**Whole-sky camera robot**

**Who needs it and why**
- An amateur sky photographer who wants day-long series of the whole sky from a pole, unattended.
- He assembles and resets it himself, so it is to be a construction-kit robot that he can take apart.

**What it does**
- Every ten minutes it takes two pictures: one with the sun hidden from the lens, one with the sky clear.
- It hides the sun from sunrise to sunset. Resetting by hand for season and site is acceptable. First site: 49° north.
- The shade clears the picture within 5 s. In the clear picture, nothing of the rig shows above the horizon.
- It presses the shutter button with 5 N over 1.6 mm. The camera may not be altered.

**Must fit**
- Camera: 148 mm long, 79 high, 40 deep, swelling to 67 at the grip. Its lens half is turned to the zenith.
- From the lens axis, the tripod socket (1/4-20) lies 60 mm along the body. The button lies 81 mm along and 25 mm forward, 4 mm above the top.
- Fisheye converter: M28 × 0.75 thread, 31 mm neck, 74 mm head, 64 mm front glass, 183° view.
- Pole: 6 m, top section of 22 mm tube.
- Customer's kit: 8 mm pitch, studs 4.8 × 1.7 mm, plates 3.2 mm, bricks 9.6 mm, pin holes 4.9 mm, cross axles 4.8 mm.

**Limits**
- At most 1.5 kg on the pole, camera included.
- Within 250 mm of the lens axis at every hour, clear of the guy lines.
- 9 V from cells sold everywhere; one set lasts a 16-hour day.
- Dry weather, wind up to 5 m/s.

**Volume and cost**
- One rig a year, to order.
- A middle-priced product: cost matters, but working first time matters more.

**Design reasoning**

**What the sun asks of the shade**

The sun turns 15° an hour about the earth's axis. At 49° north it is up for 120° each side of noon at midsummer. Between pictures the shade must drop below the horizon and return.

A fixed band across the sky would need no motor, but it would spoil every clear picture. A shade that turns in azimuth and height needs two powered axes, one riding on the other. A flat motor can alone weighs 16 g, nearly as much as the whole arm here, and its cable would turn too. One axle parallel to the earth's axis follows the sun with one motor, and no lead runs on the arm.

The axle's line passes 8 mm from the lens top. Two rods and an elbow, opened 22.5° past square, carry an octagonal paddle 48 mm across, about 149 mm from that line's point by the lens. Of the paddle's 24 mm half width, the offset takes up to 8 mm and one step of the position sensor 2.4 mm. Both act across the sweep; along the axle the tilted octagon still covers about 18 mm each way, or 7° of the sun's seasonal movement. The paddle shades the middle of the 64 mm glass, not its rim, where the sun can still cause flare; a larger one would hide more sky. Which of the two the buyer prefers is still to be asked, and the paddle sized to his answer.

**Tilting the axle to the site**

Hangers, struts and slant beams form a triangle with the top frame. With sides of 46.6, 40 and 56 mm it sets the axle at 49.2°. A link keys one hanger to the frame, because free hangers and struts together would swing as a four-bar linkage. Moving the strut junction by one hole gives about 36° or 64°, so resetting is coarse. A sliding clamp would be finer, but it could slip on a pole top that nobody can reach.

**Turning the shade and holding it**

Arm and paddle weigh about 20 g. Even with all of it at the paddle, they ask 0.020 × 9.81 × 0.15 = 0.03 N m; a 5 m/s wind adds about 0.005. A small geared 9 V motor works at 0.0225 N m, so driving directly it would have little or nothing in hand, and the arm would fall back when the power goes off.

A single-start worm and 24-tooth wheel, greased and passing about three tenths, give 0.0225 × 24 × 0.3 = 0.16 N m, or 0.15 with the loss in the spur gears ahead of the worm. The worm locks, so the shade stands without current. At 220 rpm the arm turns at 220 × 6 / 24 = 55° a second.

A rotation sensor on the worm shaft gives 16 counts a turn, 0.94° at the shade. Two cams on the polar axle press a touch sensor at noon for the home position.

Each polar bearing grips by two studs, and a blocked arm may lift it: at a full stall the worm alone pushes the wheel away with 0.37 / 0.012 × tan 20° = 11 N. Axle and arm could then fall 6 m onto someone. So two keepers close round the axle, and nylon cross axles pin them to the gearbox's near wall, which itself hangs on pins. They let a bearing rise by about 0.7 mm, while its studs are 1.7 mm high. Both cross axles pull out by hand, the upper one once the near strut and slant beam are off. The arm's rods and paddle hang on push fits and studs alone; a tether for them isn't in the model yet, and must be added before release.

**Pressing the button without breaking the finger**

At the end of the press the finger's tip is 28 mm from its pivot, measured level, so 5 N needs 0.14 N m. The motor alone would give 0.0225 / 0.028 = 0.8 N. The same worm and wheel serve here, with the motor standing between two uprights.

A half bush at the tip meets the button, and the last 3.3° of travel push it down 1.6 mm. A lever on the finger's own axle closes a touch sensor just before the end. The controller then holds the motor at half voltage and reverses it after a second. That stall gives about 0.19 N m; the sensor takes up to a fifth, which leaves 0.19 × 0.8 / 0.028 = 5.4 N.

**Where nylon is not enough**

At a full stall the polar axle sees 0.37 N m. Its cross section, 4.7 mm over ribs of 1.86 mm, has a torsion constant of about 18 mm⁴, so the shear is 370 × 1.86 / 18 = 38 MPa. Sintered nylon breaks at about 30. The polar axle, the arm's two 12-stud rods and the finger's 10-stud axle are therefore milled from aluminium 6061-T6 and anodised. The other axles stay nylon.

**Clasping a camera that may not be altered**

The camera stands on the pole and carries the rig. Two 12-stud beams and their cross plates leave a 32.2 mm square round the 31 mm neck, 0.6 mm a side. The frame rests on the camera's top, and two double-bent beams close under its foot. A rubber tyre bears on the back; a beam's end and a small pad bear on the front, because the controller and shutter drive would otherwise tip the rig.

The controller stands on end beside the lens. The highest piece outside the arm, the hand wheel's hub, ends 11 mm under the converter's glass rim.

**Making one of everything**

No injection mould pays for one rig. Bricks, plates, beams, bushes, large gears and housings are laser-sintered in PA12 on the kit's pitch, and dyed. This asks for walls of about 1.1 to 1.5 mm and needs no draft. Pin holes in bricks and thick beams are reamed to 5.0 mm, so a 4.7 mm axle runs with 0.3 mm of play.

Studs and cross axles grip by 0.06 mm, which is less than sintering scatters. The printer's offset is set on a trial build, and loose pieces are printed again.

The motors' teeth, module 0.3 and 0.4, are too fine to sinter. The first pinion comes on the bought motor, and the rest are hobbed: a brass pinion, an acetal wheel pressed onto it, and a printed output shaft. Contacts are laser-cut, the windows are resin prints, and tyre and key mats are pressed in hand moulds.

**Power, bought parts and leads**

Six AA cells give 9 V. The logic takes 50 mA, so 16 hours use 0.8 Ah; the motors run only seconds in each cycle. Both motors have thermistors against a long stall.

Flat motors, photo gates, display, cells, screws and plug-ended leads are bought. The shade drive's leads run under the camera to the controller. The noon sensor's lead is too short and is extended by a second one.

**Building and servicing it**

Motors, sensors and controller are closed first. The polar and finger axles are threaded on the bench, since their wheels and bushes can't be added between walls. The keepers are threaded with the polar axle, and pinned once it lies in place. Gearbox, frame, controller and shutter drive then join.

The camera enters from below and the cradle closes under it. The converter follows, because its 74 mm head can't pass the square. Arm, pole and leads come last. For new cells the controller is pulled off its battery cover, which stays on the rig.

**Check against the brief**

- **Two pictures every ten minutes:** to be tested with the camera's wake-up time.
- **Sun hidden all day:** missed over the year. The arm reaches 99° before noon and 126° after. That just covers a day around 10 April or 2 September, for which the 12-stud rod is set. At midsummer the first 85 minutes or so are lost. Other seasons need rods that this set doesn't include. Before release these must be added, the arm reshaped to pass the camera's grip and the cradle, and gearbox and struts rebuilt clear of it, so that it reaches 120° before noon and parks a midsummer paddle below the horizon. The whole sweep must stay under 5 × 55 = 275° for the 5 s.
- **49° north:** met, at 49.2°. Clearances at other settings are to be tested. Sites between the one-hole steps stay open: the buyer must name them, so that hole spacings can be worked out.
- **Clear within 5 s:** met as set on fresh cells, where the full 225° takes 4.1 s; to be tested on worn ones, and with the longer sweep that midsummer needs.
- **Nothing above the horizon:** met as set, with the parked paddle's top about 29 mm below the lens top. With a midsummer rod its edge would just show.
- **5 N over 1.6 mm:** 5.4 N by estimate, to be tested, as it hangs on the worm's friction. If it falls short, the holding voltage must rise above 4.5 V.
- **Camera unaltered, converter and pole fitted:** met. The camera is only clamped and held by its 1/4-20 socket, the converter has its M28 × 0.75 thread, and the collar takes the 22 mm tube.
- **Customer's kit:** pitch and heights met. His 4.8 mm axles in these 4.64 mm cross holes, and these 5.06 mm pins in his 4.9 mm holes, miss: both are 0.16 mm tight, where 0.06 is meant to grip. His 4.8 mm studs only just fill these 4.8 mm seats, with no grip. Seats, holes and pins that meet his pieces must be resized, then tested.
- **1.5 kg:** met, at an estimated 1.35 kg.
- **250 mm from the lens axis:** met as set, at about 170 mm.
- **9 V:** met, at 6 × 1.5 = 9 V from AA cells. **16 hours on one set:** to be tested.
- **Dry weather, 5 m/s:** the drive has torque enough; the whole rig on its pole is to be tested. There are no seals.
- **Cost:** not costed; printing, milling and bought parts must be priced before release.

The polar axle's keepers are to be tested with the arm blocked, before the rig goes up its pole. The model doesn't yet have the changes for other seasons: it lacks the extra rods, and its arm, gearbox and struts are not yet rebuilt. It also lacks the arm's tether and the resized fits for the customer's kit.

design.py (build123d, millimetres) builds the pieces and their assembly, and ends with product, the parts list, where each made piece names the folder of its shop programs. Its other words: bodies: what moves as one, the first standing still; joins: how the copies of a body hold; joints: a tree, each at 0 in the pose drawn; flexible: thin and springy; couples: gears, screws, belts and cables; followers: pushed along until they touch; springs: their two ends; cables: drawn only; order: each copy with the way it comes from, and how far; show: about six seconds of the product at work; stands: false if it is held, hung or bolted down; mounted: what a wall, door or bench holds; yearly: how many are made in a year; spec: the ratings, loads, sizes and flows of such a product; drives: what moves each axis; tools: tool points with their payload. Part 1 of 3:

FILE: design.py
"""Sky shooter: a construction-kit robot round a swivel camera with a fisheye converter.

A finger presses the shutter button, and a paddle on a polar axle keeps the sun off the lens.
x runs along the top frame, y across it, z up; the lens axis is x = y = 0.
One rig is built, so no tool pays: its elements keep the kit's shapes and pitch, and are laser-sintered in nylon and dyed.
Four long axles that carry the worms' torque are milled from aluminium, and the motors' fine gears are hobbed.
"""

import math
from bisect import bisect
from collections import defaultdict
from functools import cache
from itertools import accumulate

from build123d import *


P = 8.0  # pitch of studs and holes
PLATE = 3.2
BRICK = 3 * PLATE
PLAY = 0.1  # off each side of an element
GRIP = 0.06  # studs, pins and ribs are this much larger than their seats; the printer's offset is set to it on a trial build
WALL = 1.5
ROOF = 1.1
SOCKET = 4.8
STUD_D, STUD_H = SOCKET + GRIP, 1.7
STUD_PIN, STUD_BORE = 3.16, 3.1  # the pin under a narrow brick grips in a hollow stud
STUD_CORE, NOTCH = 2.6, 5.2
TUBE_D, TUBE_BORE = P * math.sqrt(2) - SOCKET, 4.6
SOCKET_H = PLATE - ROOF
HOLE_D, HOLE_Z = 5.0, 5.6  # a printed axle runs with 0.3 of play, so the hole is 0.1 over the kit's
HOLE_TOP = BRICK - HOLE_Z
CBORE_D, CBORE_H = 6.2, 0.8
AXLE_D, AXLE_END_R, CROSS_W = HOLE_D - 0.3, 0.8, 1.8
CROSS_D, RIB = AXLE_D - GRIP, CROSS_W + GRIP
BOSS_D = 7.4  # bushes, connectors and the ends of flat beams
WAIST_D, HUB_D, FLANGE = 6.55, 6.8, 1.1
SLIM_D = 5.6  # the waist of the bush beside the face gear
THICK, THIN = P - 2 * PLAY, P / 2 - PLAY
LEAD_IN = 0.3
JOINER_BAND, FLUTE_D = 6.0, 1.6

# Pins
PIN_D, PIN_BORE = HOLE_D + GRIP, 3.1
COLLAR_D, COLLAR_H = 5.8, 1.4
LIP, LIP_RISE = 0.35, 0.25  # each half of a slit end springs in by its lip's height
SLIT_W, SLIT_L, WINDOW_L = 1.2, 6.0, 5.0

# Gears of module 1, and the single-start worm
MODULE = 1.0
WHEEL_TEETH, KNOB_TEETH = 24, 16
GEAR_FACE, GEAR_WEB, GEAR_RIM = 3.8, 1.6, 1.5
ADDENDUM, THINNING = 0.7, 0.22
WORM_LEAD, WORM_D, WORM_ROOT = math.pi * MODULE, 9.8, 6.4
WORM_LAND, WORM_HALF_TURNS, FLANK = 0.85, 8, math.tan(math.radians(20))

# Bent beams, elbow, cam and pad wheel
BRACE_BEND = math.degrees(math.atan2(4, 3))
ELBOW_OPEN = 22.5
CAM_BASE, CAM_NOSE, CAM_REACH = 6.0, 4.6, 19.0
RIM_D, RIM_W, RIM_BEAD = 17.0, 9.6, 1.2
WEB_SLOT_R, WEB_SLOT_W, WEB_SLOT_ARC = 4.8, 1.4, 70
TYRE_D, TYRE_W, TREAD, TREADS = 24.6, 7.0, 1.0, 16

# Electric ports: 2 x 2 studs, each row with a contact at its outer side
CONTACT_T, CONTACT_TAB, CONTACT_BAR, CONTACT_BAR_H, CONTACT_LEG, LEG_HOLE = 0.5, 2.0, 11.0, 1.4, 0.8, 1.2
CONTACT_FACE = (P + SOCKET) / 2 - PLAY
CONTACT_Y = CONTACT_FACE - CONTACT_T / 2
BOARD_DROP = 5.8  # from a port's deck down to the board that takes its legs
BOARD_T, SMALL_BOARD_T = 1.6, 0.8
LEG_OUT = 0.8  # a leg stands out of the thickest board by this much
PLUG_H, CORE_D, WIRE_D = 2 * PLATE, 1.5, 0.8  # a lead is two cores side by side
PLUG_AXIS = (PLUG_H + SOCKET_H) / 2
PLUG_LEAF, PLUG_LEAF_W, PLUG_POCKET = 0.15, 3.0, 0.6  # a leaf hangs free in a pocket of the plug's wall
PLUG_NOSE, PLUG_NOSE_Z = 0.2, 0.8  # a port's tab bends it back by its nose, with 1.4 N

# Geared motor, 4 x 4 studs
MOTOR_FRONT_H, MOTOR_TOP, MOTOR_BELLY = 5 * PLATE, 6 * PLATE, 2 * PLATE
MOTOR_WALL, MOTOR_END = 2.2, 1.2
GROOVE_H, GROOVE_DEPTH, GROOVE_Z = 1.7, 1.2, (7.2, 12.0)
SLOW_MODULE, SLOW_PINION, SLOW_WHEEL = 0.4, 10, 26
FAST_MODULE, FAST_PINION, FAST_WHEEL = 0.3, 9, 39
FINE_ADDENDUM, FINE_SHIFT, FINE_THINNING = 0.95, 0.4, 0.1  # in modules
FINE_CENTRES = SLOW_MODULE * (SLOW_PINION + SLOW_WHEEL) / 2
SLOW_Y, SLOW_FACE, FAST_Y, FAST_FACE = 1.5, 2.5, 4.4, 1.7  # where each stage begins, and its face width
JOURNAL_D, SHANK_D, SPINDLE_D, SPINDLE_L, SPINDLE_Y, THRUST_D = 4.2, 3.1, 1.2, 20.0, -14.9, 2.4
CLUSTER_SEAT, CLUSTER_CHAMFER = 4.0, 0.2  # the fast wheel's bore, and the lead-in of its seat
RUNNING, JOURNAL_PLAY, CLUSTER_PLAY = 0.2, 0.2, 0.1  # under load the slow stage opens by 0.15 of its working depth of 0.76
CAN_D, CAN_Y, CAN_L, CAN_SHAFT = 21.0, 6.6, 7.8, 1.0
CAN_TAGS, TAG_L, TAG_T, TAG_WIRE = [(-9.4, 1.0), (-7.6, 1.0)], 1.2, 0.3, 0.6
MOTOR_BOARD, MOTOR_PADS = (22.0, 11.0), [(x, 2.6) for x, _ in CAN_TAGS]

# Touch sensor, 2 x 3 studs, and rotation sensor, 2 x 4 studs
BUTTON_D, BUTTON_OUT, BUTTON_STROKE = 4.4, 2.8, 2.6
SLIDING = 0.3  # between printed faces, as built
POST, POST_RISE = 2.0, 1.5  # they locate the halves of a glued case
FLOOR_T, FLOOR_BARB = 1.0, 0.4
LATCHES, LATCH_L = [(x, side) for x in (-P, 0) for side in (-1, 1)], 2.0
RING_D, RING_T, RING_W, RING_SET = 10.6, 1.2, 4.8, 0.5  # the ring is fitted 0.5 short
RING_SEAT = P - HUB_D / 2
BLADE, BLADE_DROP = (1.5, 7.0), 6.2  # the part of a contact that the ring meets, from the middle of the port's deck
GUIDE_L, GUIDE_T = 6.2, 1.0
COUNTER_H, COUNTER_AXIS = 5 * PLATE, PLATE + HOLE_Z
LEAD_PINCH = 0.2  # the case grips the lead
ROTOR_D, ROTOR_COLLAR, VANES, VANE_D, VANE_T = 6.7, 7.8, 4, 10.6, 0.9
COUNTER_BOARD, COUNTER_BOARD_X, COUNTER_PADS = (12.4, 11.2), 1.0, [(4.7, 0.9), (4.7, -0.9)]
GATE_L, GATE_W, GATE_H, GATE_GAP, GATE_DEPTH, GATE_BEAM = 4.5, 2.6, 2.9, 2.0, 2.1, 2.25  # Sharp GP1S092HCPIF; its beam lies 2.25 above the board
GATE_FEET = [(-2.6, 0.8), (-2.6, -0.8), (2.6, -0.8), (2.6, 0.8)]
GATE_APART = 0.75 * 360 / VANES  # the beams lie three quarters of a vane's pitch apart
GATES = [(0, side * (P - COUNTER_BOARD_X - SMALL_BOARD_T - GATE_BEAM) * math.tan(math.radians(GATE_APART / 2))) for side in (1, -1)]

# Controller, 8 x 12 studs
BOX_L, BOX_W = 12 * P - 2 * PLAY, 63.0
BOX_SEAM, BOX_SHOULDER, BOX_DECK = 20.8, 10 * PLATE, 11 * PLATE
PORTS = [(x, y) for x in (3 * P, -3 * P) for y in (2 * P, 0, -2 * P)]  # inputs 1 to 3, outputs A to C
KEY_X, KEY_Y, KEY_L, KEY_W = 6.0, 21.2, 8.0, 4.0
MAT_H, WEB_L, WEB_T, KEY_STROKE = 1.8, 1.4, 0.6, 0.6
PILL_D, PILL_T = 3.0, 0.8
VIEW_L, VIEW_W = 14.0, 32.0
LCD_GLASS_DIGITS = 4  # digits
LCD_GLASS_W = 36  # width of the glass
LCD_GLASS_H = 20  # height of the glass, without the pins
LCD_GLASS_T = 2.8  # thickness, with both polarisers
LCD_GLASS_PLATE = 1.3  # thickness of the rear plate with its polariser
LCD_GLASS_LEDGE = 2.5  # bare edge of the rear plate that the pins grip
LCD_GLASS_EDGES = [-1]  # edges with pins: -1 the lower, 1 the upper
LCD_GLASS_ROW = 12  # pins along one edge
LCD_GLASS_PITCH = 2  # pin pitch
LCD_GLASS_LONG = 7  # pins, from the back of the glass to their tips
LCD_GLASS_OUT = 1.27  # pins' middle, from the glass's edge
LCD_GLASS_TALL = 10  # height of a digit
LCD_GLASS_STEP = 7.5  # digit to digit
GLASS_LIFT = 0.3  # its pins' clips stand on the board
GLASS_PINS = [(-LCD_GLASS_H / 2 - LCD_GLASS_OUT, LCD_GLASS_PITCH * (k - (LCD_GLASS_ROW - 1) / 2)) for k in range(LCD_GLASS_ROW)]
SOUND_HOLES, SOUND_D = [(-k * P / 2, 0) for k in (8, 9, 10)], 2.0
EYE_W, EYE_H = 30.0, 9.0  # the infrared window
BOARD_L, BOARD_W = 84.0, 56.0
BOARD_Z = BOX_DECK - BOARD_DROP - BOARD_T
CELL_D, CELL_L, CELL_PITCH, CELL_Z = 14.3, 50.3, 14.7, 10.7  # IEC LR6
TRAY_RIM, TRAY_ROOF, TRAY_GAP = 4.8, 18.2, 54.6
STAKE_W, STAKE_SHORT, STAKE_Y, STAKE_HEAD_W, STAKE_HEAD_H = 1.4, 2.8, 28.5, 2.8, 0.9  # a rib through a slot in each contact
BARB, BARB_L, BARB_RAMP, BARBS = 0.6, 8.0, 1.2, (-2 * P, 2 * P)  # the cover's latches
LEAF_T, LEAF_W, LEAF_TIP, LEAF_L, LEAF_FOOT, LEAF_SHOULDER, LEAF_RADIUS = 0.2, 7.0, 3.5, 7.2, 3.0, 0.6, 1.2
LEAF_LEAN = 11.5  # cells of 49.2 to 50.5 bend each leaf back 0.4 to 1.05, with 1.5 to 4 N
LEAF_STOP_Y, LEAF_STOP_H = 25.9, 7.5  # a rib behind each leaf ends its travel at 1.5
SCREWS = [(x, y) for x in (-2 * CELL_PITCH, 2 * CELL_PITCH) for y in (-2 * P, 2 * P)]
SCREW_D, SCREW_L, SCREW_PILOT, SCREW_BOSS = 2.2, 9.5, 1.8, 4.6
WIRE_HOLES = [(side * 40.4, -26.2) for side in (-1, 1)]

# Camera, converter and pole
CAMERA_FOOT, CAMERA_TOP = 114.1, 191.2
SEAM_W, SEAM_DEPTH, SHELL_SEAM_X = 0.8, 0.5, -5.0
CAMERA_BACK, CAMERA_FRONT, GRIP_END, SWIVEL_Y, SWIVEL_D = -20.0, 20.3, -106.0, -25.0, 26.0
THUMB_ROOT, THUMB_Y, GRIP_Y, GRIP_ROOT = -83.0, -99.0, -74.0, -56.0  # where the back flares into the thumb rest, its crest, and the same for the battery grip
# Levels of the grip half: z; x of the back, the thumb rest, the battery grip and the front; y of the end and of the side at the swivel
GRIP_ROWS = [(CAMERA_FOOT, -17.5, -18, 31, 18, -102.5, -27.5),
             (115.3, -19.3, -20.5, 33, 19.6, -104.3, -26),
             (118.0, CAMERA_BACK, -23, 34.5, CAMERA_FRONT, -105.3, -25.3),
             (127.0, CAMERA_BACK, -27.5, 36, CAMERA_FRONT, -105.8, -25.3),
             (142.0, CAMERA_BACK, -30.8, 36.5, CAMERA_FRONT, GRIP_END, -25.3),
             (170.0, CAMERA_BACK, -29, 36.5, CAMERA_FRONT, GRIP_END, -25.3),
             (182.0, CAMERA_BACK, -29, 36, CAMERA_FRONT, -105.5, -25.3),
             (186.5, -19.8, -28, 34.5, 20, -104, -25.5),
             (188.5, -19, -22, 33, 19.2, -102, -26),
             (190.3, -17.5, -16, 29, 17.5, -98, -27.5),
             (CAMERA_TOP, -14.5, -11, 22, 14.5, -92, -30)]
# Levels of the lens half: z; x of the back and the front; y of the end and of the side at the swivel
HEAD_ROWS = [(112.6, -11, 12, 32, -22),
             (113.8, -14.5, 15.5, 36.5, -23.7),
             (117.0, -17, 18, 40, -24.7),
             (125.0, -18.5, 19, 42, -24.7),
             (150.0, -18.5, 19, 42, -24.7),
             (171.0, -17.5, 18.3, 42, -24.7),
             (187.0, -17, 17.6, 42, -24.7),
             (190.0, -16, 16.6, 41, -24),
             (CAMERA_TOP, -14, 14.5, 39, -22.5)]
DOORS = [(4.5, 176.5, 41, 18.5), (-10.5, 142.5, 16, 49.5), (20, 144.25, 10, 46)]  # card slot, sockets and cells: x, z, width, height
SCOOPS = [(-19.5, -111, 177, 8, 10), (-25, -111, 138, 10, 19)]  # for the nail that opens the first two doors: x, y, z, radius, half the height
STRAP_X, STRAP_Z, STRAP_W, STRAP_H = 6.0, 144.0, 16.0, 46.0
ROCKER_AT, ROCKER_D, ROCKER_WELL = (-21, -85, 156), 16.0, 18.0
MONITOR_Y, MONITOR_Z, MONITOR_W, MONITOR_H = -54.0, 147.0, 40.0, 34.0
RELEASE_X, RELEASE_Y, RELEASE_D, RELEASE_TOP, RELEASE_STROKE = 25.0, -81.0, 9.0, 195.4, 1.6
NECK_D, MOUNT_D, MOUNT_Z, MOUNT_L = 31.0, 28.0, 197.0, 4.0  # lens thread M28 x 0.75
FISHEYE_D, FISHEYE_CONE, FISHEYE_RING, FISHEYE_RIM, FISHEYE_TOP, GLASS_D = 74.0, 214.0, 224.0, 233.5, 240.8, 64.0
POLE_X, POLE_Y, POLE_D, POLE_WALL = -3.5, -60.0, 22.0, 1.5
CAP_D, CAP_H, CAP_ROOF, CAP_WALL, CAP_STEP = 36.0, 16.5, 3.0, 2.0, 0.4
TRIPOD_D, TRIPOD_L, TRIPOD_AF, TRIPOD_HEAD = 6.35, 7.9, 11.1, 4.0  # tripod screw 1/4-20 UNC; it stands 4.9 out of the collar, short of the floor of an ISO 1222 socket
CROSS_PIN_D, CROSS_PIN_L, CROSS_PIN_WALL, CROSS_PIN_CHAMFER, CROSS_PIN_SLOT = 4, 30, 0.8, 0.75, 0.48  # ISO 8752, through collar and pole

# Top frame and latitude triangle
FRAME_Z, FRAME_Y = 200.0, 2.5 * P  # hole line of the two top beams
STRUT_X, HANGER_X = -8 * P, -3 * P
HANGER_L, STRUT_L, SLANT_L = 3 * P, 7 * P, 5 * P  # the three junctions lie at their ends
WORM_DROP, HANGER_S = 2 * P, 9 * P  # from the polar axle to the worm; from the worm to the hanger
MOTOR_S, MOTOR_DROP = -P, 12 * PLATE
KNUCKLE_S, SPARE_L = 6 * P, 10 * P  # from the worm to the plates that tie the walls; down the far strut to the spare pin

# Arm
HUB_S, ROD_L = 2 * P, 12 * P
HOUR = 71.2  # past noon
SHADE_RANGE = [-55, 170]  # 2 short of the far strut, and of the gearbox
PADDLE_AT = 18.3 * P

# Shutter drive and cradle
UPRIGHT_X, WORM_Y = 9 * P, -8 * P
FINGER_X, FINGER_Z = UPRIGHT_X - 2 * P, FRAME_Z - BRICK
FINGER = 123.0  # slope of the finger's first link
FINGER_RANGE = [-19, 9.1]
LEVER_SET = 12.9  # the limit lever's knuckle is slid along its stub to time the switch
CRADLE_Z, CRADLE_Y = FINGER_Z - 10 * P, WORM_Y - 2.5 * P
CLAMP_Z = CRADLE_Z + 4 * P  # tyre and jaw meet the camera at this height
BRACE_X = 2 * P
RAIL_X, RAIL_Z = BRACE_X + 3 * P, FRAME_Z - 4 * P  # where the brace carries controller and shutter drive

X, Y, Z = Vector(1, 0, 0), Vector(0, 1, 0), Vector(0, 0, 1)
FOOT, HEAD = (Align.CENTER, Align.CENTER, Align.MIN), (Align.CENTER, Align.CENTER, Align.MAX)
CUT = Mode.SUBTRACT


def polar(radius, angle):
    return radius * math.cos(math.radians(angle)), radius * math.sin(math.radians(angle))


def grid(cols, rows, x=0.0, y=0.0):
    """Places on the stud pitch, centred on x, y."""
    return [(x + P * (i - (cols - 1) / 2), y + P * (j - (rows - 1) / 2)) for i in range(cols) for j in range(rows)]


def lifted(spots, z):
    return Locations(*[(x, y, z) for x, y in spots])


# Sketches and features that many elements share

@cache
def cross(span, rib):
    with BuildSketch(mode=Mode.PRIVATE) as section:
        Rectangle(2 * span, rib)
        Rectangle(rib, 2 * span)
        Circle(span / 2, mode=Mode.INTERSECT)
    return section.sketch


@cache
def cross_core(depth, beyond=1.0, play=0.0):
    """The room of a cross hole, along z about its middle; it has a lead-in at each mouth, and runs on beyond them."""
    def waisted(width):
        mouth = [(width / 2, depth / 2 - LEAD_IN), (width / 2 + LEAD_IN, depth / 2), (width / 2 + LEAD_IN, depth / 2 + beyond)]
        side = [(x, -z) for x, z in reversed(mouth)] + mouth
        return side + [(-x, -z) for x, z in side]

    with BuildPart(mode=Mode.PRIVATE) as core:
        with BuildSketch(Plane.XZ, Plane.YZ):
            Polygon(*waisted(CROSS_W + play), align=None)
        extrude(amount=P, both=True)
        with BuildSketch(Plane.XZ):
            Polygon(*waisted(CROSS_D + play), align=None)
            split(bisect_by=Plane.YZ)
        revolve(axis=Axis.Z, mode=Mode.INTERSECT)
    return core.part


@cache
def cross_socket(depth):
    """The room of a blind cross hole, from its floor along +z."""
    with BuildPart(mode=Mode.PRIVATE) as core:
        add(cross_core(2 * depth))
        split(bisect_by=Plane.XY)
    return core.part


@cache
def hole_core(length):
    """The room of a pin hole with a counterbore at each end, along z about its middle."""
    with BuildPart(mode=Mode.PRIVATE) as core:
        Cylinder(HOLE_D / 2, length)
        with Locations((0, 0, -length / 2), (0, 0, length / 2)):
            Cylinder(CBORE_D / 2, 2 * CBORE_H)
    return core.part


@cache
def stud(hollow=False):
    with BuildPart(mode=Mode.PRIVATE) as part:
        Cylinder(STUD_D / 2, STUD_H, align=FOOT)
        chamfer(part.edges().sort_by(Axis.Z)[-1], 0.15)
        if hollow:
            Cylinder(STUD_BORE / 2, STUD_H, align=FOOT, mode=CUT)
    return part.part


@cache
def dimple():
    """The room that cores a stud out from below."""
    with BuildPart(mode=Mode.PRIVATE) as core:
        Cylinder(STUD_CORE / 2, STUD_H, align=FOOT)
    return core.part


@cache
def tube(height, outside=TUBE_D, bore=TUBE_BORE):
    """A tube or pin under an element, which grips the studs round it."""
    with BuildPart(mode=Mode.PRIVATE) as part:
        Cylinder(outside / 2, height, align=FOOT)
        if bore:
            Cylinder(bore / 2, height, align=FOOT, mode=CUT)
    return part.part


@cache
def shell(cols, rows, height):
    """The four walls and the roof of a brick, open below."""
    length, width = cols * P - 2 * PLAY, rows * P - 2 * PLAY
    with BuildPart(mode=Mode.PRIVATE) as part:
        Box(length, width, height, align=FOOT)
        Box(length - 2 * WALL, width - 2 * WALL, height - ROOF, align=FOOT, mode=CUT)
    return part.part


@cache
def teeth(count, module, addendum, thinning, shift=0.0):
    """An involute outline of 20 degrees, with one tooth on +x."""
    pitch, slant = count * module / 2, math.radians(20)
    base, root, tip = pitch * math.cos(slant), pitch - (1.25 - shift) * module, pitch + (addendum + shift) * module
    width = module * (math.pi / 2 + 2 * shift * math.tan(slant)) - thinning
    low = max(base, root)

    def half(radius):
        roll = math.acos(min(base / radius, 1))
        return math.degrees(width / (2 * pitch) + math.tan(slant) - slant - math.tan(roll) + roll)

    with BuildSketch(mode=Mode.PRIVATE) as outline:
        with BuildLine():
            for k in range(count):
                mid = 360 * k / count
                for side in (-1, 1):
                    ThreePointArc(*[polar(r, mid + side * half(r)) for r in (low, (low + tip) / 2, tip)])
                    if root < low:
                        Line(polar(root, mid + side * half(low)), polar(low, mid + side * half(low)))
                Line(polar(tip, mid - half(tip)), polar(tip, mid + half(tip)))
                Line(polar(root, mid + half(low)), polar(root, mid + 360 / count - half(low)))
        make_face()
    return outline.sketch


# Bricks and plates: the origin is the middle of the foot, the length lies along x

@cache
def brick(cols, rows, height, hollow=False, cored=True):
    with BuildPart() as part:
        add(shell(cols, rows, height))
        if rows > 1:
            with lifted(grid(cols - 1, rows - 1), 0):
                add(tube(height - ROOF))
        else:
            with lifted(grid(cols - 1, 1), 0):
                add(tube(height - ROOF, STUD_PIN, 0))
        with lifted(grid(cols, rows), height):
            add(stud(hollow))
        if cored and not hollow:
            with lifted(grid(cols, rows), height - ROOF):
                add(dimple(), mode=CUT)
    return part.part


@cache
def beam(cols, axle_hole=False):
    """A brick one stud wide with holes across it, between the studs."""
    holes = grid(cols - 1, 1)
    with BuildPart() as part:
        add(shell(cols, 1, BRICK))
        with BuildSketch(Plane.XZ):
            with Locations(*[(x, HOLE_Z) for x, _ in holes]):
                Circle(HUB_D / 2)
                Rectangle(HUB_D, HOLE_TOP - ROOF / 2, align=(Align.CENTER, Align.MIN))
        extrude(amount=(THICK - WALL) / 2, both=True)
        with lifted(holes, 0):
            add(tube(HOLE_Z - HOLE_D / 2, STUD_PIN, 0))
        with lifted(grid(cols, 1), BRICK):
            add(stud(True))
        with Locations(*[Location((x, 0, HOLE_Z), (90, 0, 0)) for x, _ in holes]):
            add(cross_core(THICK - PLAY) if axle_hole else hole_core(THICK), mode=CUT)
    return part.part


def make_beam_2(): return beam(2)
def make_beam_4(): return beam(4)
def make_beam_6(): return beam(6)
def make_beam_8(): return beam(8)
def make_beam_10(): return beam(10)
def make_beam_12(): return beam(12)
def make_beam_16(): return beam(16)
def make_axle_brick(): return beam(2, axle_hole=True)
def make_brick_1x2(): return brick(2, 1, BRICK)
def make_brick_2x4(): return brick(4, 2, BRICK)
def make_brick_2x6(): return brick(6, 2, BRICK)
def make_plate_1x2(): return brick(2, 1, PLATE)
def make_plate_1x4(): return brick(4, 1, PLATE)
def make_plate_1x6(): return brick(6, 1, PLATE)
def make_plate_2x2(): return brick(2, 2, PLATE)
def make_plate_2x3(): return brick(3, 2, PLATE)
def make_plate_2x4(): return brick(4, 2, PLATE)
def make_plate_2x6(): return brick(6, 2, PLATE)
def make_open_stud_plate(): return brick(4, 1, PLATE, hollow=True)


@cache
def make_bearing_block():
    """Two studs on a round-backed block; the origin is the middle of its hole, which lies along y."""
    with BuildPart() as part:
        with BuildSketch(Plane.YZ):
            Circle(THICK / 2)
        extrude(amount=P - PLAY, both=True)
        Box(2 * P - 2 * PLAY, THICK, HOLE_TOP, align=FOOT)
        with Locations(Location((0, 0, 0), (0, 90, 0))):
            Cylinder(SOCKET / 2 + 0.3, 2 * P + 0.8)
        with Locations(*[Location((side * P, 0, 0), (0, 90, 0)) for side in (-1, 1)]):
            Cylinder(PIN_BORE / 2, 9.0, mode=CUT)
        with lifted(grid(2, 1), HOLE_TOP):
            add(stud(True))
        add(hole_core(THICK), rotation=(90, 0, 0), mode=CUT)
    return part.part


@cache
def make_eye_plate():
    """A 2 x 2 plate with a pin hole under its +y row."""
    with BuildPart() as part:
        with BuildSketch(Plane.XZ.offset(-P / 2)):
            with Locations((0, -HOLE_TOP)):
                Circle(BOSS_D / 2)
                Rectangle(BOSS_D, HOLE_TOP + SOCKET_H, align=(Align.CENTER, Align.MIN))
        extrude(amount=(THICK - PLAY) / 2, both=True)
        add(brick(2, 2, PLATE, cored=False))
        with Locations(Location((0, P / 2, -HOLE_TOP), (90, 0, 0))):
            add(hole_core(THICK), mode=CUT)
    return part.part


def wedge_studs():
    return [spot for row in range(3) for spot in grid(6 - 2 * row, 1, 0, (row + 0.5) * P)]


def wedge_notches():
    return [Location((side * a * P, b * P), -side * 45) for side in (-1, 1) for a, b in ((2.5, 1.5), (1.5, 2.5))]


@cache
def wedge_outline():
    edge = 3 * P - PLAY
    with BuildSketch(mode=Mode.PRIVATE) as outline:
        Polygon((-edge, PLAY), (edge, PLAY), (edge, P), (P, edge), (-P, edge), (-edge, P), align=None)
    return outline.sketch


@cache
def wedge_room():
    with BuildSketch(mode=Mode.PRIVATE) as room:
        offset(wedge_outline(), -WALL, kind=Kind.INTERSECTION)
        with Locations(*wedge_notches()):
            Rectangle(NOTCH + 2 * ROOF, 2 * (WALL + ROOF), mode=CUT)
    return room.sketch


@cache
def make_wedge_plate():
    """Half of the paddle: 3 x 6 studs less two corners; its long edge lies on the x axis."""
    with BuildPart() as part:
        extrude(wedge_outline(), amount=PLATE)
        extrude(wedge_room(), amount=SOCKET_H, mode=CUT)
        with Locations(*wedge_notches()):
            Box(NOTCH, 2 * WALL, PLATE, align=FOOT, mode=CUT)
        with lifted(grid(5, 1, 0, P) + grid(3, 1, 0, 2 * P), 0):
            add(tube(SOCKET_H))
        with lifted(wedge_studs(), PLATE):
            add(stud())
        with lifted(wedge_studs(), SOCKET_H):
            add(dimple(), mode=CUT)
    return part.part


# Flat beams: they lie in the xy plane, with their holes along z

@cache
def neck_core():
    """The waisted pocket between two holes, from its floor up."""
    with BuildPart(mode=Mode.PRIVATE) as core:
        Box(2.8, BOSS_D - 2 * ROOF, P / 2, align=FOOT)
        with Locations(*grid(2, 1)):
            Cylinder(HUB_D / 2 + PLAY, P / 2, align=FOOT, mode=CUT)
    return core.part


def flat_beam(corners, holes, crosses, thickness, slot=None):
    """corners: the centre line. holes: round ones. crosses: (place, angle) of the axle holes. slot: the two ends of a long window."""
    centres = [Vector(*spot) for spot in holes + [spot for spot, _ in crosses]]
    necks = [Location((a + b) / 2, math.degrees(math.atan2((b - a).Y, (b - a).X))) for k, a in enumerate(centres) for b in centres[:k] if abs((b - a).length - P) < 0.01]
    with BuildPart() as part:
        with BuildSketch():
            for a, b in zip(corners, corners[1:]):
                SlotCenterPoint((Vector(*a) + Vector(*b)) / 2, b, BOSS_D)
        extrude(amount=thickness / 2, both=True)
        with lifted(holes, 0):
            add(hole_core(thickness), mode=CUT)
        for spot, angle in crosses:
            with Locations(Location(spot, angle)):
                add(cross_core(thickness - CBORE_H), mode=CUT)
                with Locations((0, 0, thickness / 2), (0, 0, -thickness / 2)):
                    Cylinder(CBORE_D / 2, CBORE_H, mode=CUT)
        if thickness > THIN:
            with Locations(*necks):
                with Locations(Pos(0, 0, GEAR_WEB / 2), Location((0, 0, -GEAR_WEB / 2), (180, 0, 0))):
                    add(neck_core(), mode=CUT)
        if slot:
            with BuildSketch():
                SlotCenterPoint((Vector(*slot[0]) + Vector(*slot[1])) / 2, slot[1], HOLE_D)
            extrude(amount=thickness / 2, both=True, mode=CUT)
    return part.part


@cache
def make_cradle_beam():
    """Double-bent beam: seven holes along x from the origin, a slant of two pitches each way, three holes along y."""
    knee, heel, top = (6 * P, 0), (8 * P, 2 * P), (8 * P, 4 * P)
    holes = [(k * P, 0) for k in range(1, 7)] + [heel, (8 * P, 3 * P)]
    return flat_beam([(0, 0), knee, heel, top], holes, [((0, 0), 0), (top, 0)], THICK, slot=((6.7 * P, 0.7 * P), (7.3 * P, 1.3 * P)))


@cache
def make_brace_beam():
    """Bent beam of three and seven holes; the origin is the hole in the bend."""
    leg = [polar(k * P, -BRACE_BEND) for k in range(7)]
    return flat_beam([(-2 * P, 0), leg[0], leg[-1]], [(-P, 0)] + leg[:-1], [((-2 * P, 0), 0), (leg[-1], -BRACE_BEND)], THICK)


@cache
def make_slant_beam():
    return flat_beam([(0, 0), (6 * P, 0)], [(k * P, 0) for k in range(7)], [], THICK)


@cache
def make_tee_beam():
    """A bar of three holes along y and a stem along x. The stem's end is half as thick, so that the finger stands beside it"""
    end = (2 * P, 0)
    with BuildPart() as part:
        with BuildSketch():
            SlotCenterToCenter(2 * P, BOSS_D, rotation=90)
            SlotCenterPoint((P, 0), end, BOSS_D)
        extrude(amount=THICK / 2, both=True)
        with lifted([end], PLAY):
            Box(P, P, P, align=HEAD, mode=CUT)
        with lifted([(0, -P), (0, P), (P, 0), end], 0):
            add(hole_core(THICK), mode=CUT)
        add(cross_core(THICK), mode=CUT)
    return part.part


@cache
def make_link_4():
    return flat_beam([(0, 0), (3 * P, 0)], [(P, 0), (2 * P, 0)], [((0, 0), 0), ((3 * P, 0), 0)], THIN)


@cache
def make_link_6():
    return flat_beam([(0, 0), (5 * P, 0)], [(k * P, 0) for k in range(6)], [], THIN)


@cache
def make_angle_link():
    """Three holes each way from the corner, which is the origin."""
    corners = [(2 * P, 0), (0, 0), (0, 2 * P)]
    return flat_beam(corners, [(P, 0), (0, P)], [(spot, 0) for spot in corners], THIN)


@cache
def make_cam():
    nose = CAM_REACH - CAM_NOSE
    slope = math.degrees(math.acos((CAM_BASE - CAM_NOSE) / nose))
    base, tip = Vector(polar(CAM_BASE, slope)), Vector(polar(CAM_NOSE, slope)) + nose * X
    seats = [(0, 0), (nose / 2, 0), (nose, 0)]
    with BuildPart() as part:
        with BuildSketch() as outline:
            Circle(CAM_BASE)
            with Locations((nose, 0)):
                Circle(CAM_NOSE)
            Polygon((base.X, -base.Y), (tip.X, -tip.Y), (tip.X, tip.Y), (base.X, base.Y), align=None)
        extrude(amount=THIN / 2, both=True)
        with BuildSketch(Plane.XY.offset(THIN / 2), Plane.XY.offset(-THIN / 2)):
            offset(outline.sketch, -ROOF)
        extrude(amount=CBORE_H, both=True, mode=CUT)
        with lifted(seats, 0):
            add(cross_core(THIN - 2 * CBORE_H), mode=CUT)
    return part.part


# Axles, bushes and pins: along z about their middle

@cache
def axle(studs):
    length = studs * P - 2 * PLAY
    with BuildPart() as part:
        Cylinder(AXLE_D / 2, length)
        fillet(part.edges().filter_by(GeomType.CIRCLE), AXLE_END_R)
        extrude(cross(2 * AXLE_D, RIB), amount=length, both=True, mode=Mode.INTERSECT)
    return part.part


def make_axle_2(): return axle(2)
def make_axle_3(): return axle(3)
def make_axle_5(): return axle(5)
def make_axle_6(): return axle(6)
def make_axle_8(): return axle(8)
def make_axle_10(): return axle(10)
def make_axle_12(): return axle(12)


@cache
def spool(length):
    """The outside of a bush: a waist between two flanges."""
    with BuildPart(mode=Mode.PRIVATE) as part:
        Cylinder(WAIST_D / 2, length)
        with Locations((0, 0, (length - FLANGE) / 2), (0, 0, (FLANGE - length) / 2)):
            Cylinder(BOSS_D / 2, FLANGE)
    return part.part


@cache
def bush(length):
    with BuildPart() as part:
        add(spool(length))
        add(cross_core(length), mode=CUT)
        if length > THIN:
            Box(CROSS_W, P, length - 2 * (FLANGE + LEAD_IN), mode=CUT)
    return part.part


def make_bush(): return bush(THICK)
def make_half_bush(): return bush(THIN)


@cache
def make_slim_bush():
    """Its waist is four posts between the axle's ribs, and clears a wheel's teeth two holes away, however it is turned."""
    with BuildPart() as part:
        Cylinder(SLIM_D / 2, THICK)
        extrude(cross(BOSS_D, CROSS_W), amount=THICK / 2, both=True, mode=CUT)
        with Locations((0, 0, (THICK - FLANGE) / 2), (0, 0, (FLANGE - THICK) / 2)):
            Cylinder(BOSS_D / 2, FLANGE)
        add(cross_core(THICK), mode=CUT)
    return part.part


@cache
def make_axle_joiner():
    length = 2 * P - 2 * PLAY
    with BuildPart() as part:
        add(spool(length))
        Cylinder(BOSS_D / 2, JOINER_BAND)
        add(cross_core(length), mode=CUT)
    return part.part


@cache
def shank(studs):
    """The springy end of a pin, from the middle of its collar along +z: hollow and slit.

    Each half has a lip that snaps into the counterbore, ramped both ways. It is the hole's own circle, set off by LIP,
    so it fades out toward the slit, and passes the hole as the slit closes. A long pin has a window, and holds its first beam by friction.
    """
    length = studs * P - PLAY
    root, crest = length - CBORE_H, length - CBORE_H + LIP_RISE
    with BuildPart(mode=Mode.PRIVATE) as part:
        with BuildSketch(Plane.XZ):
            Polygon((0, 0), (COLLAR_D / 2, 0), (COLLAR_D / 2, COLLAR_H / 2), (PIN_D / 2, COLLAR_H / 2), (PIN_D / 2, root + 2 * LIP_RISE), (PIN_D / 2 - LIP_RISE, length), (0, length), align=None)
        revolve(axis=Axis.Z)
        with lifted([(-LIP, 0), (LIP, 0)], root):
            Cone(HOLE_D / 2 - LIP, HOLE_D / 2, LIP_RISE, align=FOOT)
        with lifted([(-LIP, 0), (LIP, 0)], crest):
            Cone(HOLE_D / 2, AXLE_D / 2 - LIP, length - crest, align=FOOT)
        Cylinder(PIN_BORE / 2, length, align=FOOT, mode=CUT)
        with BuildSketch(Plane.XZ):
            with Locations((0, length)):
                SlotOverall(2 * SLIT_L, SLIT_W, rotation=90)
            if studs > 1:
                with Locations((0, (P + COLLAR_H / 2) / 2)):
                    SlotOverall(WINDOW_L, SLIT_W, rotation=90)
        extrude(amount=P, both=True, mode=CUT)
    return part.part


@cache
def pin(studs):
    with BuildPart() as part:
        add(shank(studs))
        add(shank(1), rotation=(180, 0, 0))
    return part.part


def make_pin(): return pin(1)
def make_long_pin(): return pin(2)


@cache
def make_axle_pin():
    """A pin toward +z and an axle toward -z."""
    with BuildPart() as part:
        add(axle(2))
        split(bisect_by=Plane.XY, keep=Keep.BOTTOM)
        add(shank(1))
        Cylinder(PIN_BORE / 2 + 0.2, ROOF, align=FOOT)
    return part.part


@cache
def make_stop_pin():
    """A long pin toward +z, with a bush for a head."""
    with BuildPart() as part:
        add(shank(2))
        with Locations((0, 0, -THICK / 2)):
            add(spool(THICK))
            Box(CROSS_W, P, THICK - 2 * FLANGE - 1.6, mode=CUT)
        with Locations(Location((0, 0, -ROOF), (180, 0, 0))):
            add(cross_socket(THICK - ROOF), mode=CUT)
    return part.part


# Connectors: the hub lies along z, the sleeves in the xy plane

@cache
def sleeve():
    """A socket for an axle's end along +x, from the hub out to one and a half pitches."""
    with BuildPart(mode=Mode.PRIVATE) as part:
        with BuildSketch(Plane.YZ.offset(P / 2 - ROOF)):
            Circle(BOSS_D / 2)
        extrude(amount=P + ROOF - PLAY)
        chamfer(part.edges().filter_by(GeomType.CIRCLE).sort_by(Axis.X)[-1], LEAD_IN)
        with BuildSketch(Plane.YZ):
            Rectangle(BOSS_D - 2 * ROOF, SOCKET + ROOF)
        extrude(amount=P / 2 - ROOF)
        with Locations(Location((P / 2, 0, 0), (0, 90, 0))):
            add(cross_socket(P - PLAY), mode=CUT)
    return part.part


@cache
def connector(*angles, axle_hole=False):
    with BuildPart() as part:
        Cylinder(BOSS_D / 2, THICK)
        for angle in angles:
            add(sleeve(), rotation=(0, 0, angle))
        add(cross_core(THICK) if axle_hole else hole_core(THICK), mode=CUT)
        if axle_hole:
            with Locations(*[polar(BOSS_D / 2, angle) for angle in (135, 225)]):
                Cylinder(FLUTE_D / 2, P, mode=CUT)
            with Locations((P, 0, 0)):
                Box(P / 2, CROSS_W + 2 * PLAY, P, mode=CUT)
    return part.part


def make_axle_connector(): return connector(0, axle_hole=True)
def make_straight_connector(): return connector(0, 180)
def make_elbow(): return connector(0, 90 + ELBOW_OPEN)


@cache
def make_keeper():
    """A closed eye round the polar axle, which lies along z, and a leg along x that an axle along y pins to the gearbox's wall.

    The leg stands to -y, beside the plate that carries the rotation sensor.
    """
    rim = BOSS_D / 2 + ROOF
    with BuildPart() as part:
        with BuildSketch():
            Polygon((-rim, PLAY - P), (2 * P, PLAY - P), (2 * P, -PLAY), (BOSS_D / 2, -PLAY), (BOSS_D / 2, rim), (-rim, rim), align=None)
        extrude(amount=BOSS_D / 2, both=True)
        with Locations(Location((2 * P, -P / 2, 0), (90, 0, 0))):
            Cylinder(BOSS_D / 2, THICK)
            add(cross_core(THICK), mode=CUT)
        Cylinder(HOLE_D / 2 + PLAY, P, mode=CUT)
    return part.part


@cache
def make_lever():
    """A hub with a cross hole, and an axle stub along +x."""
    with BuildPart() as part:
        with Locations(Location((1.5 * P, 0, 0), (0, 90, 0))):
            add(axle(2))
        Cylinder(BOSS_D / 2, THICK)
        with BuildSketch(Plane.YZ):
            Circle(WAIST_D / 2)
        extrude(amount=P - PLAY)
        add(cross_core(THICK), mode=CUT)
    return part.part


# Gears

def gear(count, spots, boss, bore):
    """A toothed rim on a web, with a cross-holed hub and four round holes."""
    root = (count / 2 - 1.25) * MODULE
    with BuildPart() as part:
        extrude(teeth(count, MODULE, ADDENDUM, THINNING), amount=GEAR_FACE / 2, both=True)
        with Locations((0, 0, (GEAR_FACE + GEAR_WEB) / 2), (0, 0, -(GEAR_FACE + GEAR_WEB) / 2)):
            Cylinder(root - GEAR_RIM, GEAR_FACE, mode=CUT)
        Cylinder(HUB_D / 2, THICK)
        with lifted(spots, 0):
            if boss:
                Cylinder(HUB_D / 2, boss)
            Cylinder(bore / 2, P, mode=CUT)
        add(cross_core(THICK), mode=CUT)
        if boss:  # a slit lets the hub spring
            Box(P + ROOF, SLIT_W, P, mode=CUT)
    return part.part


@cache
def make_gear_24(): return gear(WHEEL_TEETH, grid(2, 2), THICK, HOLE_D)
@cache
def make_gear_16(): return gear(KNOB_TEETH, [polar(4.4, 45 + 90 * k) for k in range(4)], 0, 1.6)


@cache
def make_worm():
    """Right-handed, one start; the thread crosses +x at z = 0 and ends short of both thrust faces. It slides on its axle."""
    length, inner = 2 * P - 2 * PLAY, WORM_ROOT / 2 - 0.2
    with BuildPart(mode=Mode.PRIVATE) as half_turn:
        with BuildLine():
            path = Helix(WORM_LEAD, WORM_LEAD / 2, WORM_D / 2)
        with BuildSketch(Plane.XZ):
            foot = WORM_LAND / 2 + (WORM_D / 2 - inner) * FLANK
            Polygon((inner, -foot), (WORM_D / 2, -WORM_LAND / 2), (WORM_D / 2, WORM_LAND / 2), (inner, foot), align=None)
        sweep(path=path, is_frenet=True)
    with BuildPart() as part:
        Cylinder(WORM_ROOT / 2, 2 * length, rotation=(0, 0, 45))
        for k in range(WORM_HALF_TURNS):
            start = (k - WORM_HALF_TURNS / 2) / 2
            with Locations(Location((0, 0, start * WORM_LEAD), 360 * start)):
                add(half_turn.part)
        with Locations((0, 0, length / 2), (0, 0, -length / 2)):  # thrust rings, which bear on the beams' faces outside their counterbores
            Cylinder(BOSS_D / 2, 2 * FLANGE, rotation=(0, 0, 45))
        Box(2 * WORM_D, 2 * WORM_D, length, mode=Mode.INTERSECT)
        add(cross_core(length, play=GRIP + RUNNING), mode=CUT)
    return part.part


# The cradle's pad

@cache
def make_wheel_hub():
    seat = RIM_D / 2 - ROOF
    with BuildPart() as part:
        Cylinder(seat, RIM_W)
        with Locations((0, 0, (RIM_W - RIM_BEAD) / 2), (0, 0, (RIM_BEAD - RIM_W) / 2)):
            Cylinder(RIM_D / 2, RIM_BEAD)
        with Locations(Rot(0, 0, 0), Rot(180, 0, 0)):
            with Locations((0, 0, GEAR_WEB / 2)):
                Cylinder(seat - WALL, RIM_W / 2, align=FOOT, mode=CUT)
        Cylinder(BOSS_D / 2, RIM_W)
        with BuildSketch():
            for middle in (90, 270):
                SlotArc(Edge.make_circle(WEB_SLOT_R, start_angle=middle - WEB_SLOT_ARC / 2, end_angle=middle + WEB_SLOT_ARC / 2), WEB_SLOT_W)
        extrude(amount=GEAR_WEB, both=True, mode=CUT)
        add(cross_core(RIM_W), mode=CUT)
    return part.part


@cache
def make_tyre():
    with BuildPart() as part:
        Cylinder(TYRE_D / 2, TYRE_W)
        Cylinder(RIM_D / 2 - ROOF - GRIP / 2, TYRE_W, mode=CUT)
        for side, first in ((1, 0), (-1, 180 / TREADS)):
            with Locations((0, 0, side * TYRE_W / 2)):
                with PolarLocations(TYRE_D / 2, TREADS, first):
                    Box(2 * TREAD, 2.0, TYRE_W, mode=CUT)
    return part.part


# Ports and plugs

@cache
def port_cores():
    """The room of the four slots in which a port's contacts stand; the origin is the middle of the deck."""
    with BuildPart(mode=Mode.PRIVATE) as cores:
        with Locations(Rot(0, 0, 0), Rot(0, 0, 180)):
            with lifted(grid(2, 1, 0, CONTACT_Y), 0):
                Box(CONTACT_TAB - GRIP, CONTACT_T - GRIP, 2 * STUD_H)
            with lifted(grid(2, 1, 0, CONTACT_Y - (CONTACT_T - GRIP) / 2), 0):
                Box(SOCKET, WALL, STUD_H, align=(Align.CENTER, Align.MIN, Align.MIN))
            with Locations((CONTACT_FACE, 0, 0)):
                Box(ROOF, 2 * P, STUD_H, align=(Align.MIN, Align.CENTER, Align.MIN))
    return cores.part


def tab_outline(roof):
    """Two tabs that reach through a roof into the studs, from +x to -x; y = 0 is the deck."""
    half = [(CONTACT_BAR / 2, -roof), ((P + CONTACT_TAB) / 2, -roof), ((P + CONTACT_TAB) / 2, STUD_H - PLAY), ((P - CONTACT_TAB) / 2, STUD_H - PLAY), ((P - CONTACT_TAB) / 2, -roof)]
    return half + [(-x, y) for x, y in reversed(half)]


def contact_outline():
    """The tabs, a bar under the deck, and one solder leg, on whose shoulder the board stops."""
    bar_foot, tip = -WALL - CONTACT_BAR_H, -BOARD_DROP - BOARD_T - LEG_OUT
    half = [(CONTACT_LEG / 2, tip), (CONTACT_LEG / 2, -BOARD_DROP), (CONTACT_TAB / 2, -BOARD_DROP), (CONTACT_TAB / 2, bar_foot), (CONTACT_BAR / 2, bar_foot)]
    return half + tab_outline(WALL) + [(-x, y) for x, y in reversed(half)]


def blade_outline():
    """The tabs, the bar, and the blade that the touch sensor's ring meets."""
    bar_foot = -ROOF - CONTACT_BAR_H
    return [(-CONTACT_BAR / 2, bar_foot), (BLADE[0], bar_foot), (BLADE[0], -BLADE_DROP), (BLADE[1], -BLADE_DROP), (BLADE[1], -ROOF)] + tab_outline(ROOF)[1:]


def flat_contact(corners):
    with BuildPart() as part:
        with BuildSketch() as outline:
            Polygon(*corners, align=None)
            fillet(outline.vertices(), CONTACT_T / 2)
        extrude(amount=CONTACT_T)
    return part.part


@cache
def make_port_contact(): return flat_contact(contact_outline())
@cache
def make_touch_contact(): return flat_contact(blade_outline())


def plug_corner():
    """The two sides of a plug's corner, each with +y outward."""
    return [Pos(P / 2, CONTACT_FACE), Pos(CONTACT_FACE, P / 2) * Rot(0, 0, -90)]


@cache
def make_plug_contact():
    """It reaches from one core of the lead to one corner, so that it meets a port in any of four turns: two sprung leaves below, drawn free, and two tabs above."""
    level, inner = PLUG_AXIS - PLUG_LEAF / 2, (P - PLUG_LEAF_W) / 2
    face = [(0, level + PLUG_LEAF), (0, STUD_H), (-PLUG_NOSE, PLUG_NOSE_Z), (PLUG_LEAF, 2 * PLAY)]
    with BuildPart(mode=Mode.PRIVATE) as side:
        with BuildSketch(Plane.YZ):
            Polygon(*face, *[(y + PLUG_LEAF, z) for y, z in reversed(face)], align=None)
        extrude(amount=PLUG_LEAF_W / 2, both=True)
        with Locations((0, -PLUG_LEAF / 2, level)):
            Box(CONTACT_TAB, PLUG_LEAF, PLUG_H + STUD_H - PLAY - level, align=FOOT)
    with BuildPart() as part:
        with BuildSketch(Plane.XY.offset(level)):
            Polygon((-CONTACT_FACE, 0.3), (CONTACT_FACE, 0.3), (CONTACT_FACE, CONTACT_FACE), (inner, CONTACT_FACE), (inner, 1.2), (-CONTACT_FACE, 1.2), align=None)
        extrude(amount=PLUG_LEAF)
        with Locations(*plug_corner()):
            add(side.part)
    return part.part


@cache
def make_plug():
    """The stackable end of a 9 V lead, which leaves it toward +x."""
    with BuildPart() as part:
        Box(2 * P - 2 * PLAY, 2 * P - 2 * PLAY, PLUG_H, align=FOOT)
        Box(P + SOCKET, P + SOCKET, SOCKET_H, align=FOOT, mode=CUT)
        add(tube(SOCKET_H))
        with lifted(grid(2, 2), PLUG_H):
            add(stud())
        with Locations(Rot(0, 0, 0), Rot(0, 0, 180)):
            add(make_plug_contact(), mode=CUT)
            with Locations(*plug_corner()):
                with Locations((0, 0, PLUG_H)):
                    Box(SOCKET, ROOF, STUD_H, align=(Align.CENTER, Align.MIN, Align.MIN), mode=CUT)
                with Locations((0, -PLUG_NOSE, 0)):
                    Box(PLUG_LEAF_W + RUNNING, PLUG_NOSE + PLUG_POCKET, PLUG_AXIS - PLUG_LEAF / 2, align=(Align.CENTER, Align.MIN, Align.MIN), mode=CUT)
        with Locations((P - PLAY, 0, PLUG_AXIS)):
            Box(2 * (P - PLAY - CONTACT_FACE), 2 * (CORE_D + RUNNING), CORE_D + 2 * RUNNING, mode=CUT)
    return part.part

def board_blank(length, width, thickness, holes=()):
    """A bare board about the origin; holes: (x, y, diameter)."""
    with BuildPart() as part:
        with BuildSketch():
            RectangleRounded(length, width, 0.5)
            for x, y, diameter in holes:
                with Locations((x, y)):
                    Circle(diameter / 2, mode=CUT)
        extrude(amount=thickness)
    return part.part


# Geared motor: the shaft points to -y; z = 0 is the foot of the front half, and the case parts at the shaft

def motor_seats():
    """Bores along y: the output shaft runs in two, the third clamps the spindle and stops its front end, the last takes the can. (x, diameter, from y, to y)"""
    return [(0, JOURNAL_D + JOURNAL_PLAY, -2 * P, -P), (0, SHANK_D + JOURNAL_PLAY, -P, P / 2), (FINE_CENTRES, SPINDLE_D - GRIP / 2, SPINDLE_Y, P / 2), (0, CAN_D + GRIP, CAN_Y, CAN_Y + CAN_L)]


@cache
def motor_cores():
    with BuildPart(mode=Mode.PRIVATE) as cores:
        for x, diameter, start, end in motor_seats():
            with BuildSketch(Plane.XZ.offset(-end)):
                with Locations((x, HOLE_Z)):
                    Circle(diameter / 2)
            extrude(amount=end - start)
    return cores.part


@cache
def make_motor_base():
    size, floor = 4 * P - 2 * PLAY, PLATE
    inside = size - 2 * MOTOR_WALL
    with BuildPart() as part:
        with Locations((0, 0, HOLE_Z)):
            Box(size, size, HOLE_Z, align=HEAD)
        with Locations((0, P, 0)):
            Box(size, 2 * P - 2 * PLAY, MOTOR_BELLY, align=HEAD)
        with Locations((0, -P, 0)):
            Box(3 * P + SOCKET, P + SOCKET, SOCKET_H, align=FOOT, mode=CUT)
            with lifted(grid(3, 1), 0):
                add(tube(SOCKET_H))
        with Locations((0, (MOTOR_WALL - 2 * P + PLAY) / 2, floor)):
            Box(inside, 2 * P - PLAY - MOTOR_WALL, HOLE_Z, align=FOOT, mode=CUT)
        with Locations((0, P, HOLE_Z)):
            Box(inside, 2 * (P - PLAY - MOTOR_END), HOLE_Z + MOTOR_BELLY - MOTOR_END, align=HEAD, mode=CUT)
        with Locations((0, CAN_Y + CAN_L / 2, MOTOR_END - MOTOR_BELLY - 0.4)):
            Box(inside + MOTOR_WALL, MOTOR_END + 0.2, HOLE_Z + MOTOR_BELLY - MOTOR_END + 0.4, align=FOOT)
        with lifted([(side * (inside - POST) / 2, (POST - inside) / 2) for side in (-1, 1)], floor):
            Box(POST, POST, HOLE_Z - floor + POST_RISE, align=FOOT)
        with lifted([(side * (inside - POST) / 2, 2 * P - MOTOR_END - POST / 2) for side in (-1, 1)], MOTOR_END - MOTOR_BELLY):
            Box(POST, POST, HOLE_Z + MOTOR_BELLY - MOTOR_END + POST_RISE, align=FOOT)
        add(motor_cores(), mode=CUT)
    return part.part


@cache
def make_motor_case():
    size = 4 * P - 2 * PLAY
    inside, low, high = size - 2 * MOTOR_WALL, MOTOR_FRONT_H - HOLE_Z, MOTOR_TOP - HOLE_Z
    with BuildPart() as part:
        with Locations((0, 0, HOLE_Z)):
            Box(size, size, high, align=FOOT)
        with Locations((0, -2 * P + PLAY, MOTOR_FRONT_H)):
            Box(2 * size, 4 * P, PLATE, align=FOOT, mode=CUT)
        with Locations((0, (MOTOR_WALL - MOTOR_END) / 2, HOLE_Z)):
            Box(inside, size - MOTOR_WALL - MOTOR_END, low - WALL, align=FOOT, mode=CUT)
        with Locations((0, P, MOTOR_FRONT_H - WALL)):
            Box(inside, 2 * (P - PLAY - MOTOR_END), PLATE, align=FOOT, mode=CUT)
        with Locations((FINE_CENTRES / 2, MOTOR_END / 2, HOLE_Z)):
            Box(FINE_CENTRES + 2 * SHANK_D, MOTOR_END, low - WALL / 2, align=FOOT)
        with Locations((0, CAN_Y + CAN_L / 2, HOLE_Z)):
            Box(inside + MOTOR_WALL, MOTOR_END, high - WALL / 2, align=FOOT)
        with Locations(*[(side * size / 2, 0, z) for side in (-1, 1) for z in GROOVE_Z]):
            Box(2 * GROOVE_DEPTH, 2 * size, GROOVE_H, align=FOOT, mode=CUT)
        with lifted(grid(4, 2, 0, P), MOTOR_TOP):
            add(stud(True))
        with lifted(grid(1, 2, -1.5 * P, -P) + grid(1, 2, 1.5 * P, -P), MOTOR_FRONT_H):
            add(stud(True))
        with lifted(grid(2, 2, 0, -P), MOTOR_FRONT_H):
            add(stud())
        with Locations(Location((0, -P, MOTOR_FRONT_H), (0, 0, 90))):
            add(port_cores(), mode=CUT)
        add(motor_cores(), mode=CUT)
    return part.part


def fine_pinion(count, module): return teeth(count, module, FINE_ADDENDUM, FINE_THINNING * module, FINE_SHIFT)
def fine_wheel(count, module): return teeth(count, module, FINE_ADDENDUM, FINE_THINNING * module, -FINE_SHIFT)


@cache
def make_motor_shaft():
    """The output: cross shaft, journal, shank and slow wheel; z is -y of the motor."""
    front = 2 * P + PLAY
    with BuildPart() as part:
        with Locations((0, 0, 2 * P)):
            add(axle(2))
        split(bisect_by=Plane.XY.offset(front))
        with BuildSketch(Plane.XZ):
            inner, shank = front - MOTOR_WALL - RUNNING, SHANK_D / 2
            Polygon((0, -SLOW_Y), (shank, -SLOW_Y), (shank, inner - 1), (JOURNAL_D / 2, inner), (JOURNAL_D / 2, front), (0, front), align=None)
        revolve(axis=Axis.Z)
        with BuildSketch(Plane.XY.offset(-SLOW_Y)):
            add(fine_wheel(SLOW_WHEEL, SLOW_MODULE))
        extrude(amount=-SLOW_FACE)
    return part.part


@cache
def make_motor_cluster():
    """The slow pinion, which turns on the fixed spindle; z is -y of the motor. Its teeth run on, turned down, and bite into the fast wheel like a knurl.

    The bore is blind, and the boss behind it stands 0.1 from the can, so neither cluster nor spindle can move back.
    """
    seat, back = (CLUSTER_SEAT + GRIP) / 2, -FAST_Y - FAST_FACE
    with BuildPart() as part:
        with BuildSketch(Plane.XY.offset(back)):
            add(fine_pinion(SLOW_PINION, SLOW_MODULE))
        extrude(amount=PLAY - SLOW_Y - back)
        with BuildSketch(Plane.XZ):
            Polygon((seat - CLUSTER_CHAMFER, back), (P, back), (P, -FAST_Y), (seat, -FAST_Y), (seat, back + CLUSTER_CHAMFER), align=None)
        revolve(axis=Axis.Z, mode=CUT)
        with Locations((0, 0, PLAY - CAN_Y)):
            Cylinder(THRUST_D / 2, CAN_Y - PLAY - FAST_Y - FAST_FACE, align=FOOT)
        with Locations((0, 0, -SPINDLE_Y - SPINDLE_L - PLAY)):
            Cylinder((SPINDLE_D + CLUSTER_PLAY) / 2, P, align=FOOT, mode=CUT)
        with Locations((0, 0, PLAY - SLOW_Y - LEAD_IN)):
            Cone((SPINDLE_D + CLUSTER_PLAY) / 2, (SPINDLE_D + CLUSTER_PLAY + LEAD_IN) / 2, LEAD_IN, align=FOOT, mode=CUT)
    return part.part


@cache
def make_cluster_wheel():
    """The fast wheel, pressed onto the slow pinion up to its shoulder; it is a piece of its own, as the hob needs a way through"""
    with BuildPart() as part:
        with BuildSketch(Plane.XY.offset(-FAST_Y)):
            add(fine_wheel(FAST_WHEEL, FAST_MODULE))
            Circle(CLUSTER_SEAT / 2, mode=CUT)
        extrude(amount=-FAST_FACE)
    return part.part


@cache
def make_spindle():
    with BuildPart() as part:
        Cylinder(SPINDLE_D / 2, SPINDLE_L, align=FOOT)
        chamfer(part.edges().filter_by(GeomType.CIRCLE), SPINDLE_D / 10)
    return part.part


@cache
def make_motor_can():
    with BuildPart() as part:
        with Locations((0, 0, -CAN_Y - CAN_L)):
            Cylinder(CAN_D / 2, CAN_L, align=FOOT)
        chamfer(part.edges().filter_by(GeomType.CIRCLE), 0.4)
        with Locations((0, 0, -CAN_Y)):
            Cylinder(CAN_SHAFT / 2 + 0.03, 2 * CAN_L - 2, mode=CUT)
        with lifted(CAN_TAGS, -CAN_Y):
            Box(TAG_T, TAG_L, TAG_L, align=FOOT)
    return part.part


@cache
def make_motor_rotor():
    """The flat motor's shaft with the brass pinion that it is sold with."""
    with BuildPart() as part:
        with BuildSketch(Plane.XY.offset(PLAY - FAST_Y)):
            add(fine_pinion(FAST_PINION, FAST_MODULE))
        extrude(amount=-FAST_FACE - 3 * PLAY)
        with Locations((0, 0, -CAN_Y - CAN_L + 1.2)):
            Cylinder(CAN_SHAFT / 2, CAN_L, align=FOOT)
    return part.part


@cache
def make_motor_board():
    return board_blank(*MOTOR_BOARD, SMALL_BOARD_T, [(x, 0, LEG_HOLE) for x in (-CONTACT_Y, CONTACT_Y)])


# Touch sensor: the button points to -x, the cross hole lies at +x

@cache
def make_touch_case():
    """Two ribs guide the button against a cam's side push; they and two posts stop the floor, which snaps into four windows."""
    length, width, ledge = 3 * P - 2 * PLAY, 2 * P - 2 * PLAY, SOCKET_H + FLOOR_T
    with BuildPart() as part:
        add(shell(3, 2, BRICK))
        with Locations((P, 0, SOCKET_H)):
            Box(HUB_D, width - WALL, BRICK - SOCKET_H - ROOF / 2, align=FOOT)
        with lifted([(WALL - PLAY + (GUIDE_L - length) / 2, side * (P / 2 + RUNNING + GUIDE_T / 2)) for side in (-1, 1)], ledge):
            Box(GUIDE_L, GUIDE_T, BRICK - ledge - ROOF / 2, align=FOOT)
        with lifted([(RING_SEAT, side * (width / 2 - WALL)) for side in (-1, 1)], ledge):
            Box(POST, POST, BRICK - ledge - ROOF / 2, align=FOOT)
        with lifted(grid(3, 2), BRICK):
            add(stud())
        with Locations((-P / 2, 0, BRICK)):
            add(port_cores(), mode=CUT)
        with Locations(Location((P, 0, HOLE_Z), (90, 0, 0))):
            add(cross_core(width - PLAY), mode=CUT)
        with Locations(Location((-length / 2, 0, HOLE_Z), (0, 90, 0))):
            Cylinder((BUTTON_D + SLIDING) / 2, 2 * WALL + 0.4, mode=CUT)
        with lifted([(x, side * width / 2) for x, side in LATCHES], SOCKET_H):
            Box(LATCH_L, 2 * WALL + 0.4, FLOOR_T, align=FOOT, mode=CUT)
    return part.part


@cache
def make_touch_floor():
    half = (P + SOCKET - PLAY) / 2
    with BuildPart() as part:
        with Locations((-P - (SOCKET - PLAY) / 2, 0, SOCKET_H)):
            Box(P + SOCKET / 2 + RING_SEAT - 1.5 * PLAY, 2 * half, FLOOR_T, align=(Align.MIN, Align.CENTER, Align.MIN))
        with lifted(grid(2, 1), 0):
            add(tube(SOCKET_H))
        for x, side in LATCHES:
            with BuildSketch(Plane.YZ.offset(x)):
                with Locations((0, SOCKET_H)):
                    Polygon((side * half, 0), (side * (half + FLOOR_BARB), 0), (side * (half + FLOOR_BARB), 2 * PLAY), (side * half, FLOOR_T), align=None)
            extrude(amount=LATCH_L / 2 - PLAY, both=True)
    return part.part
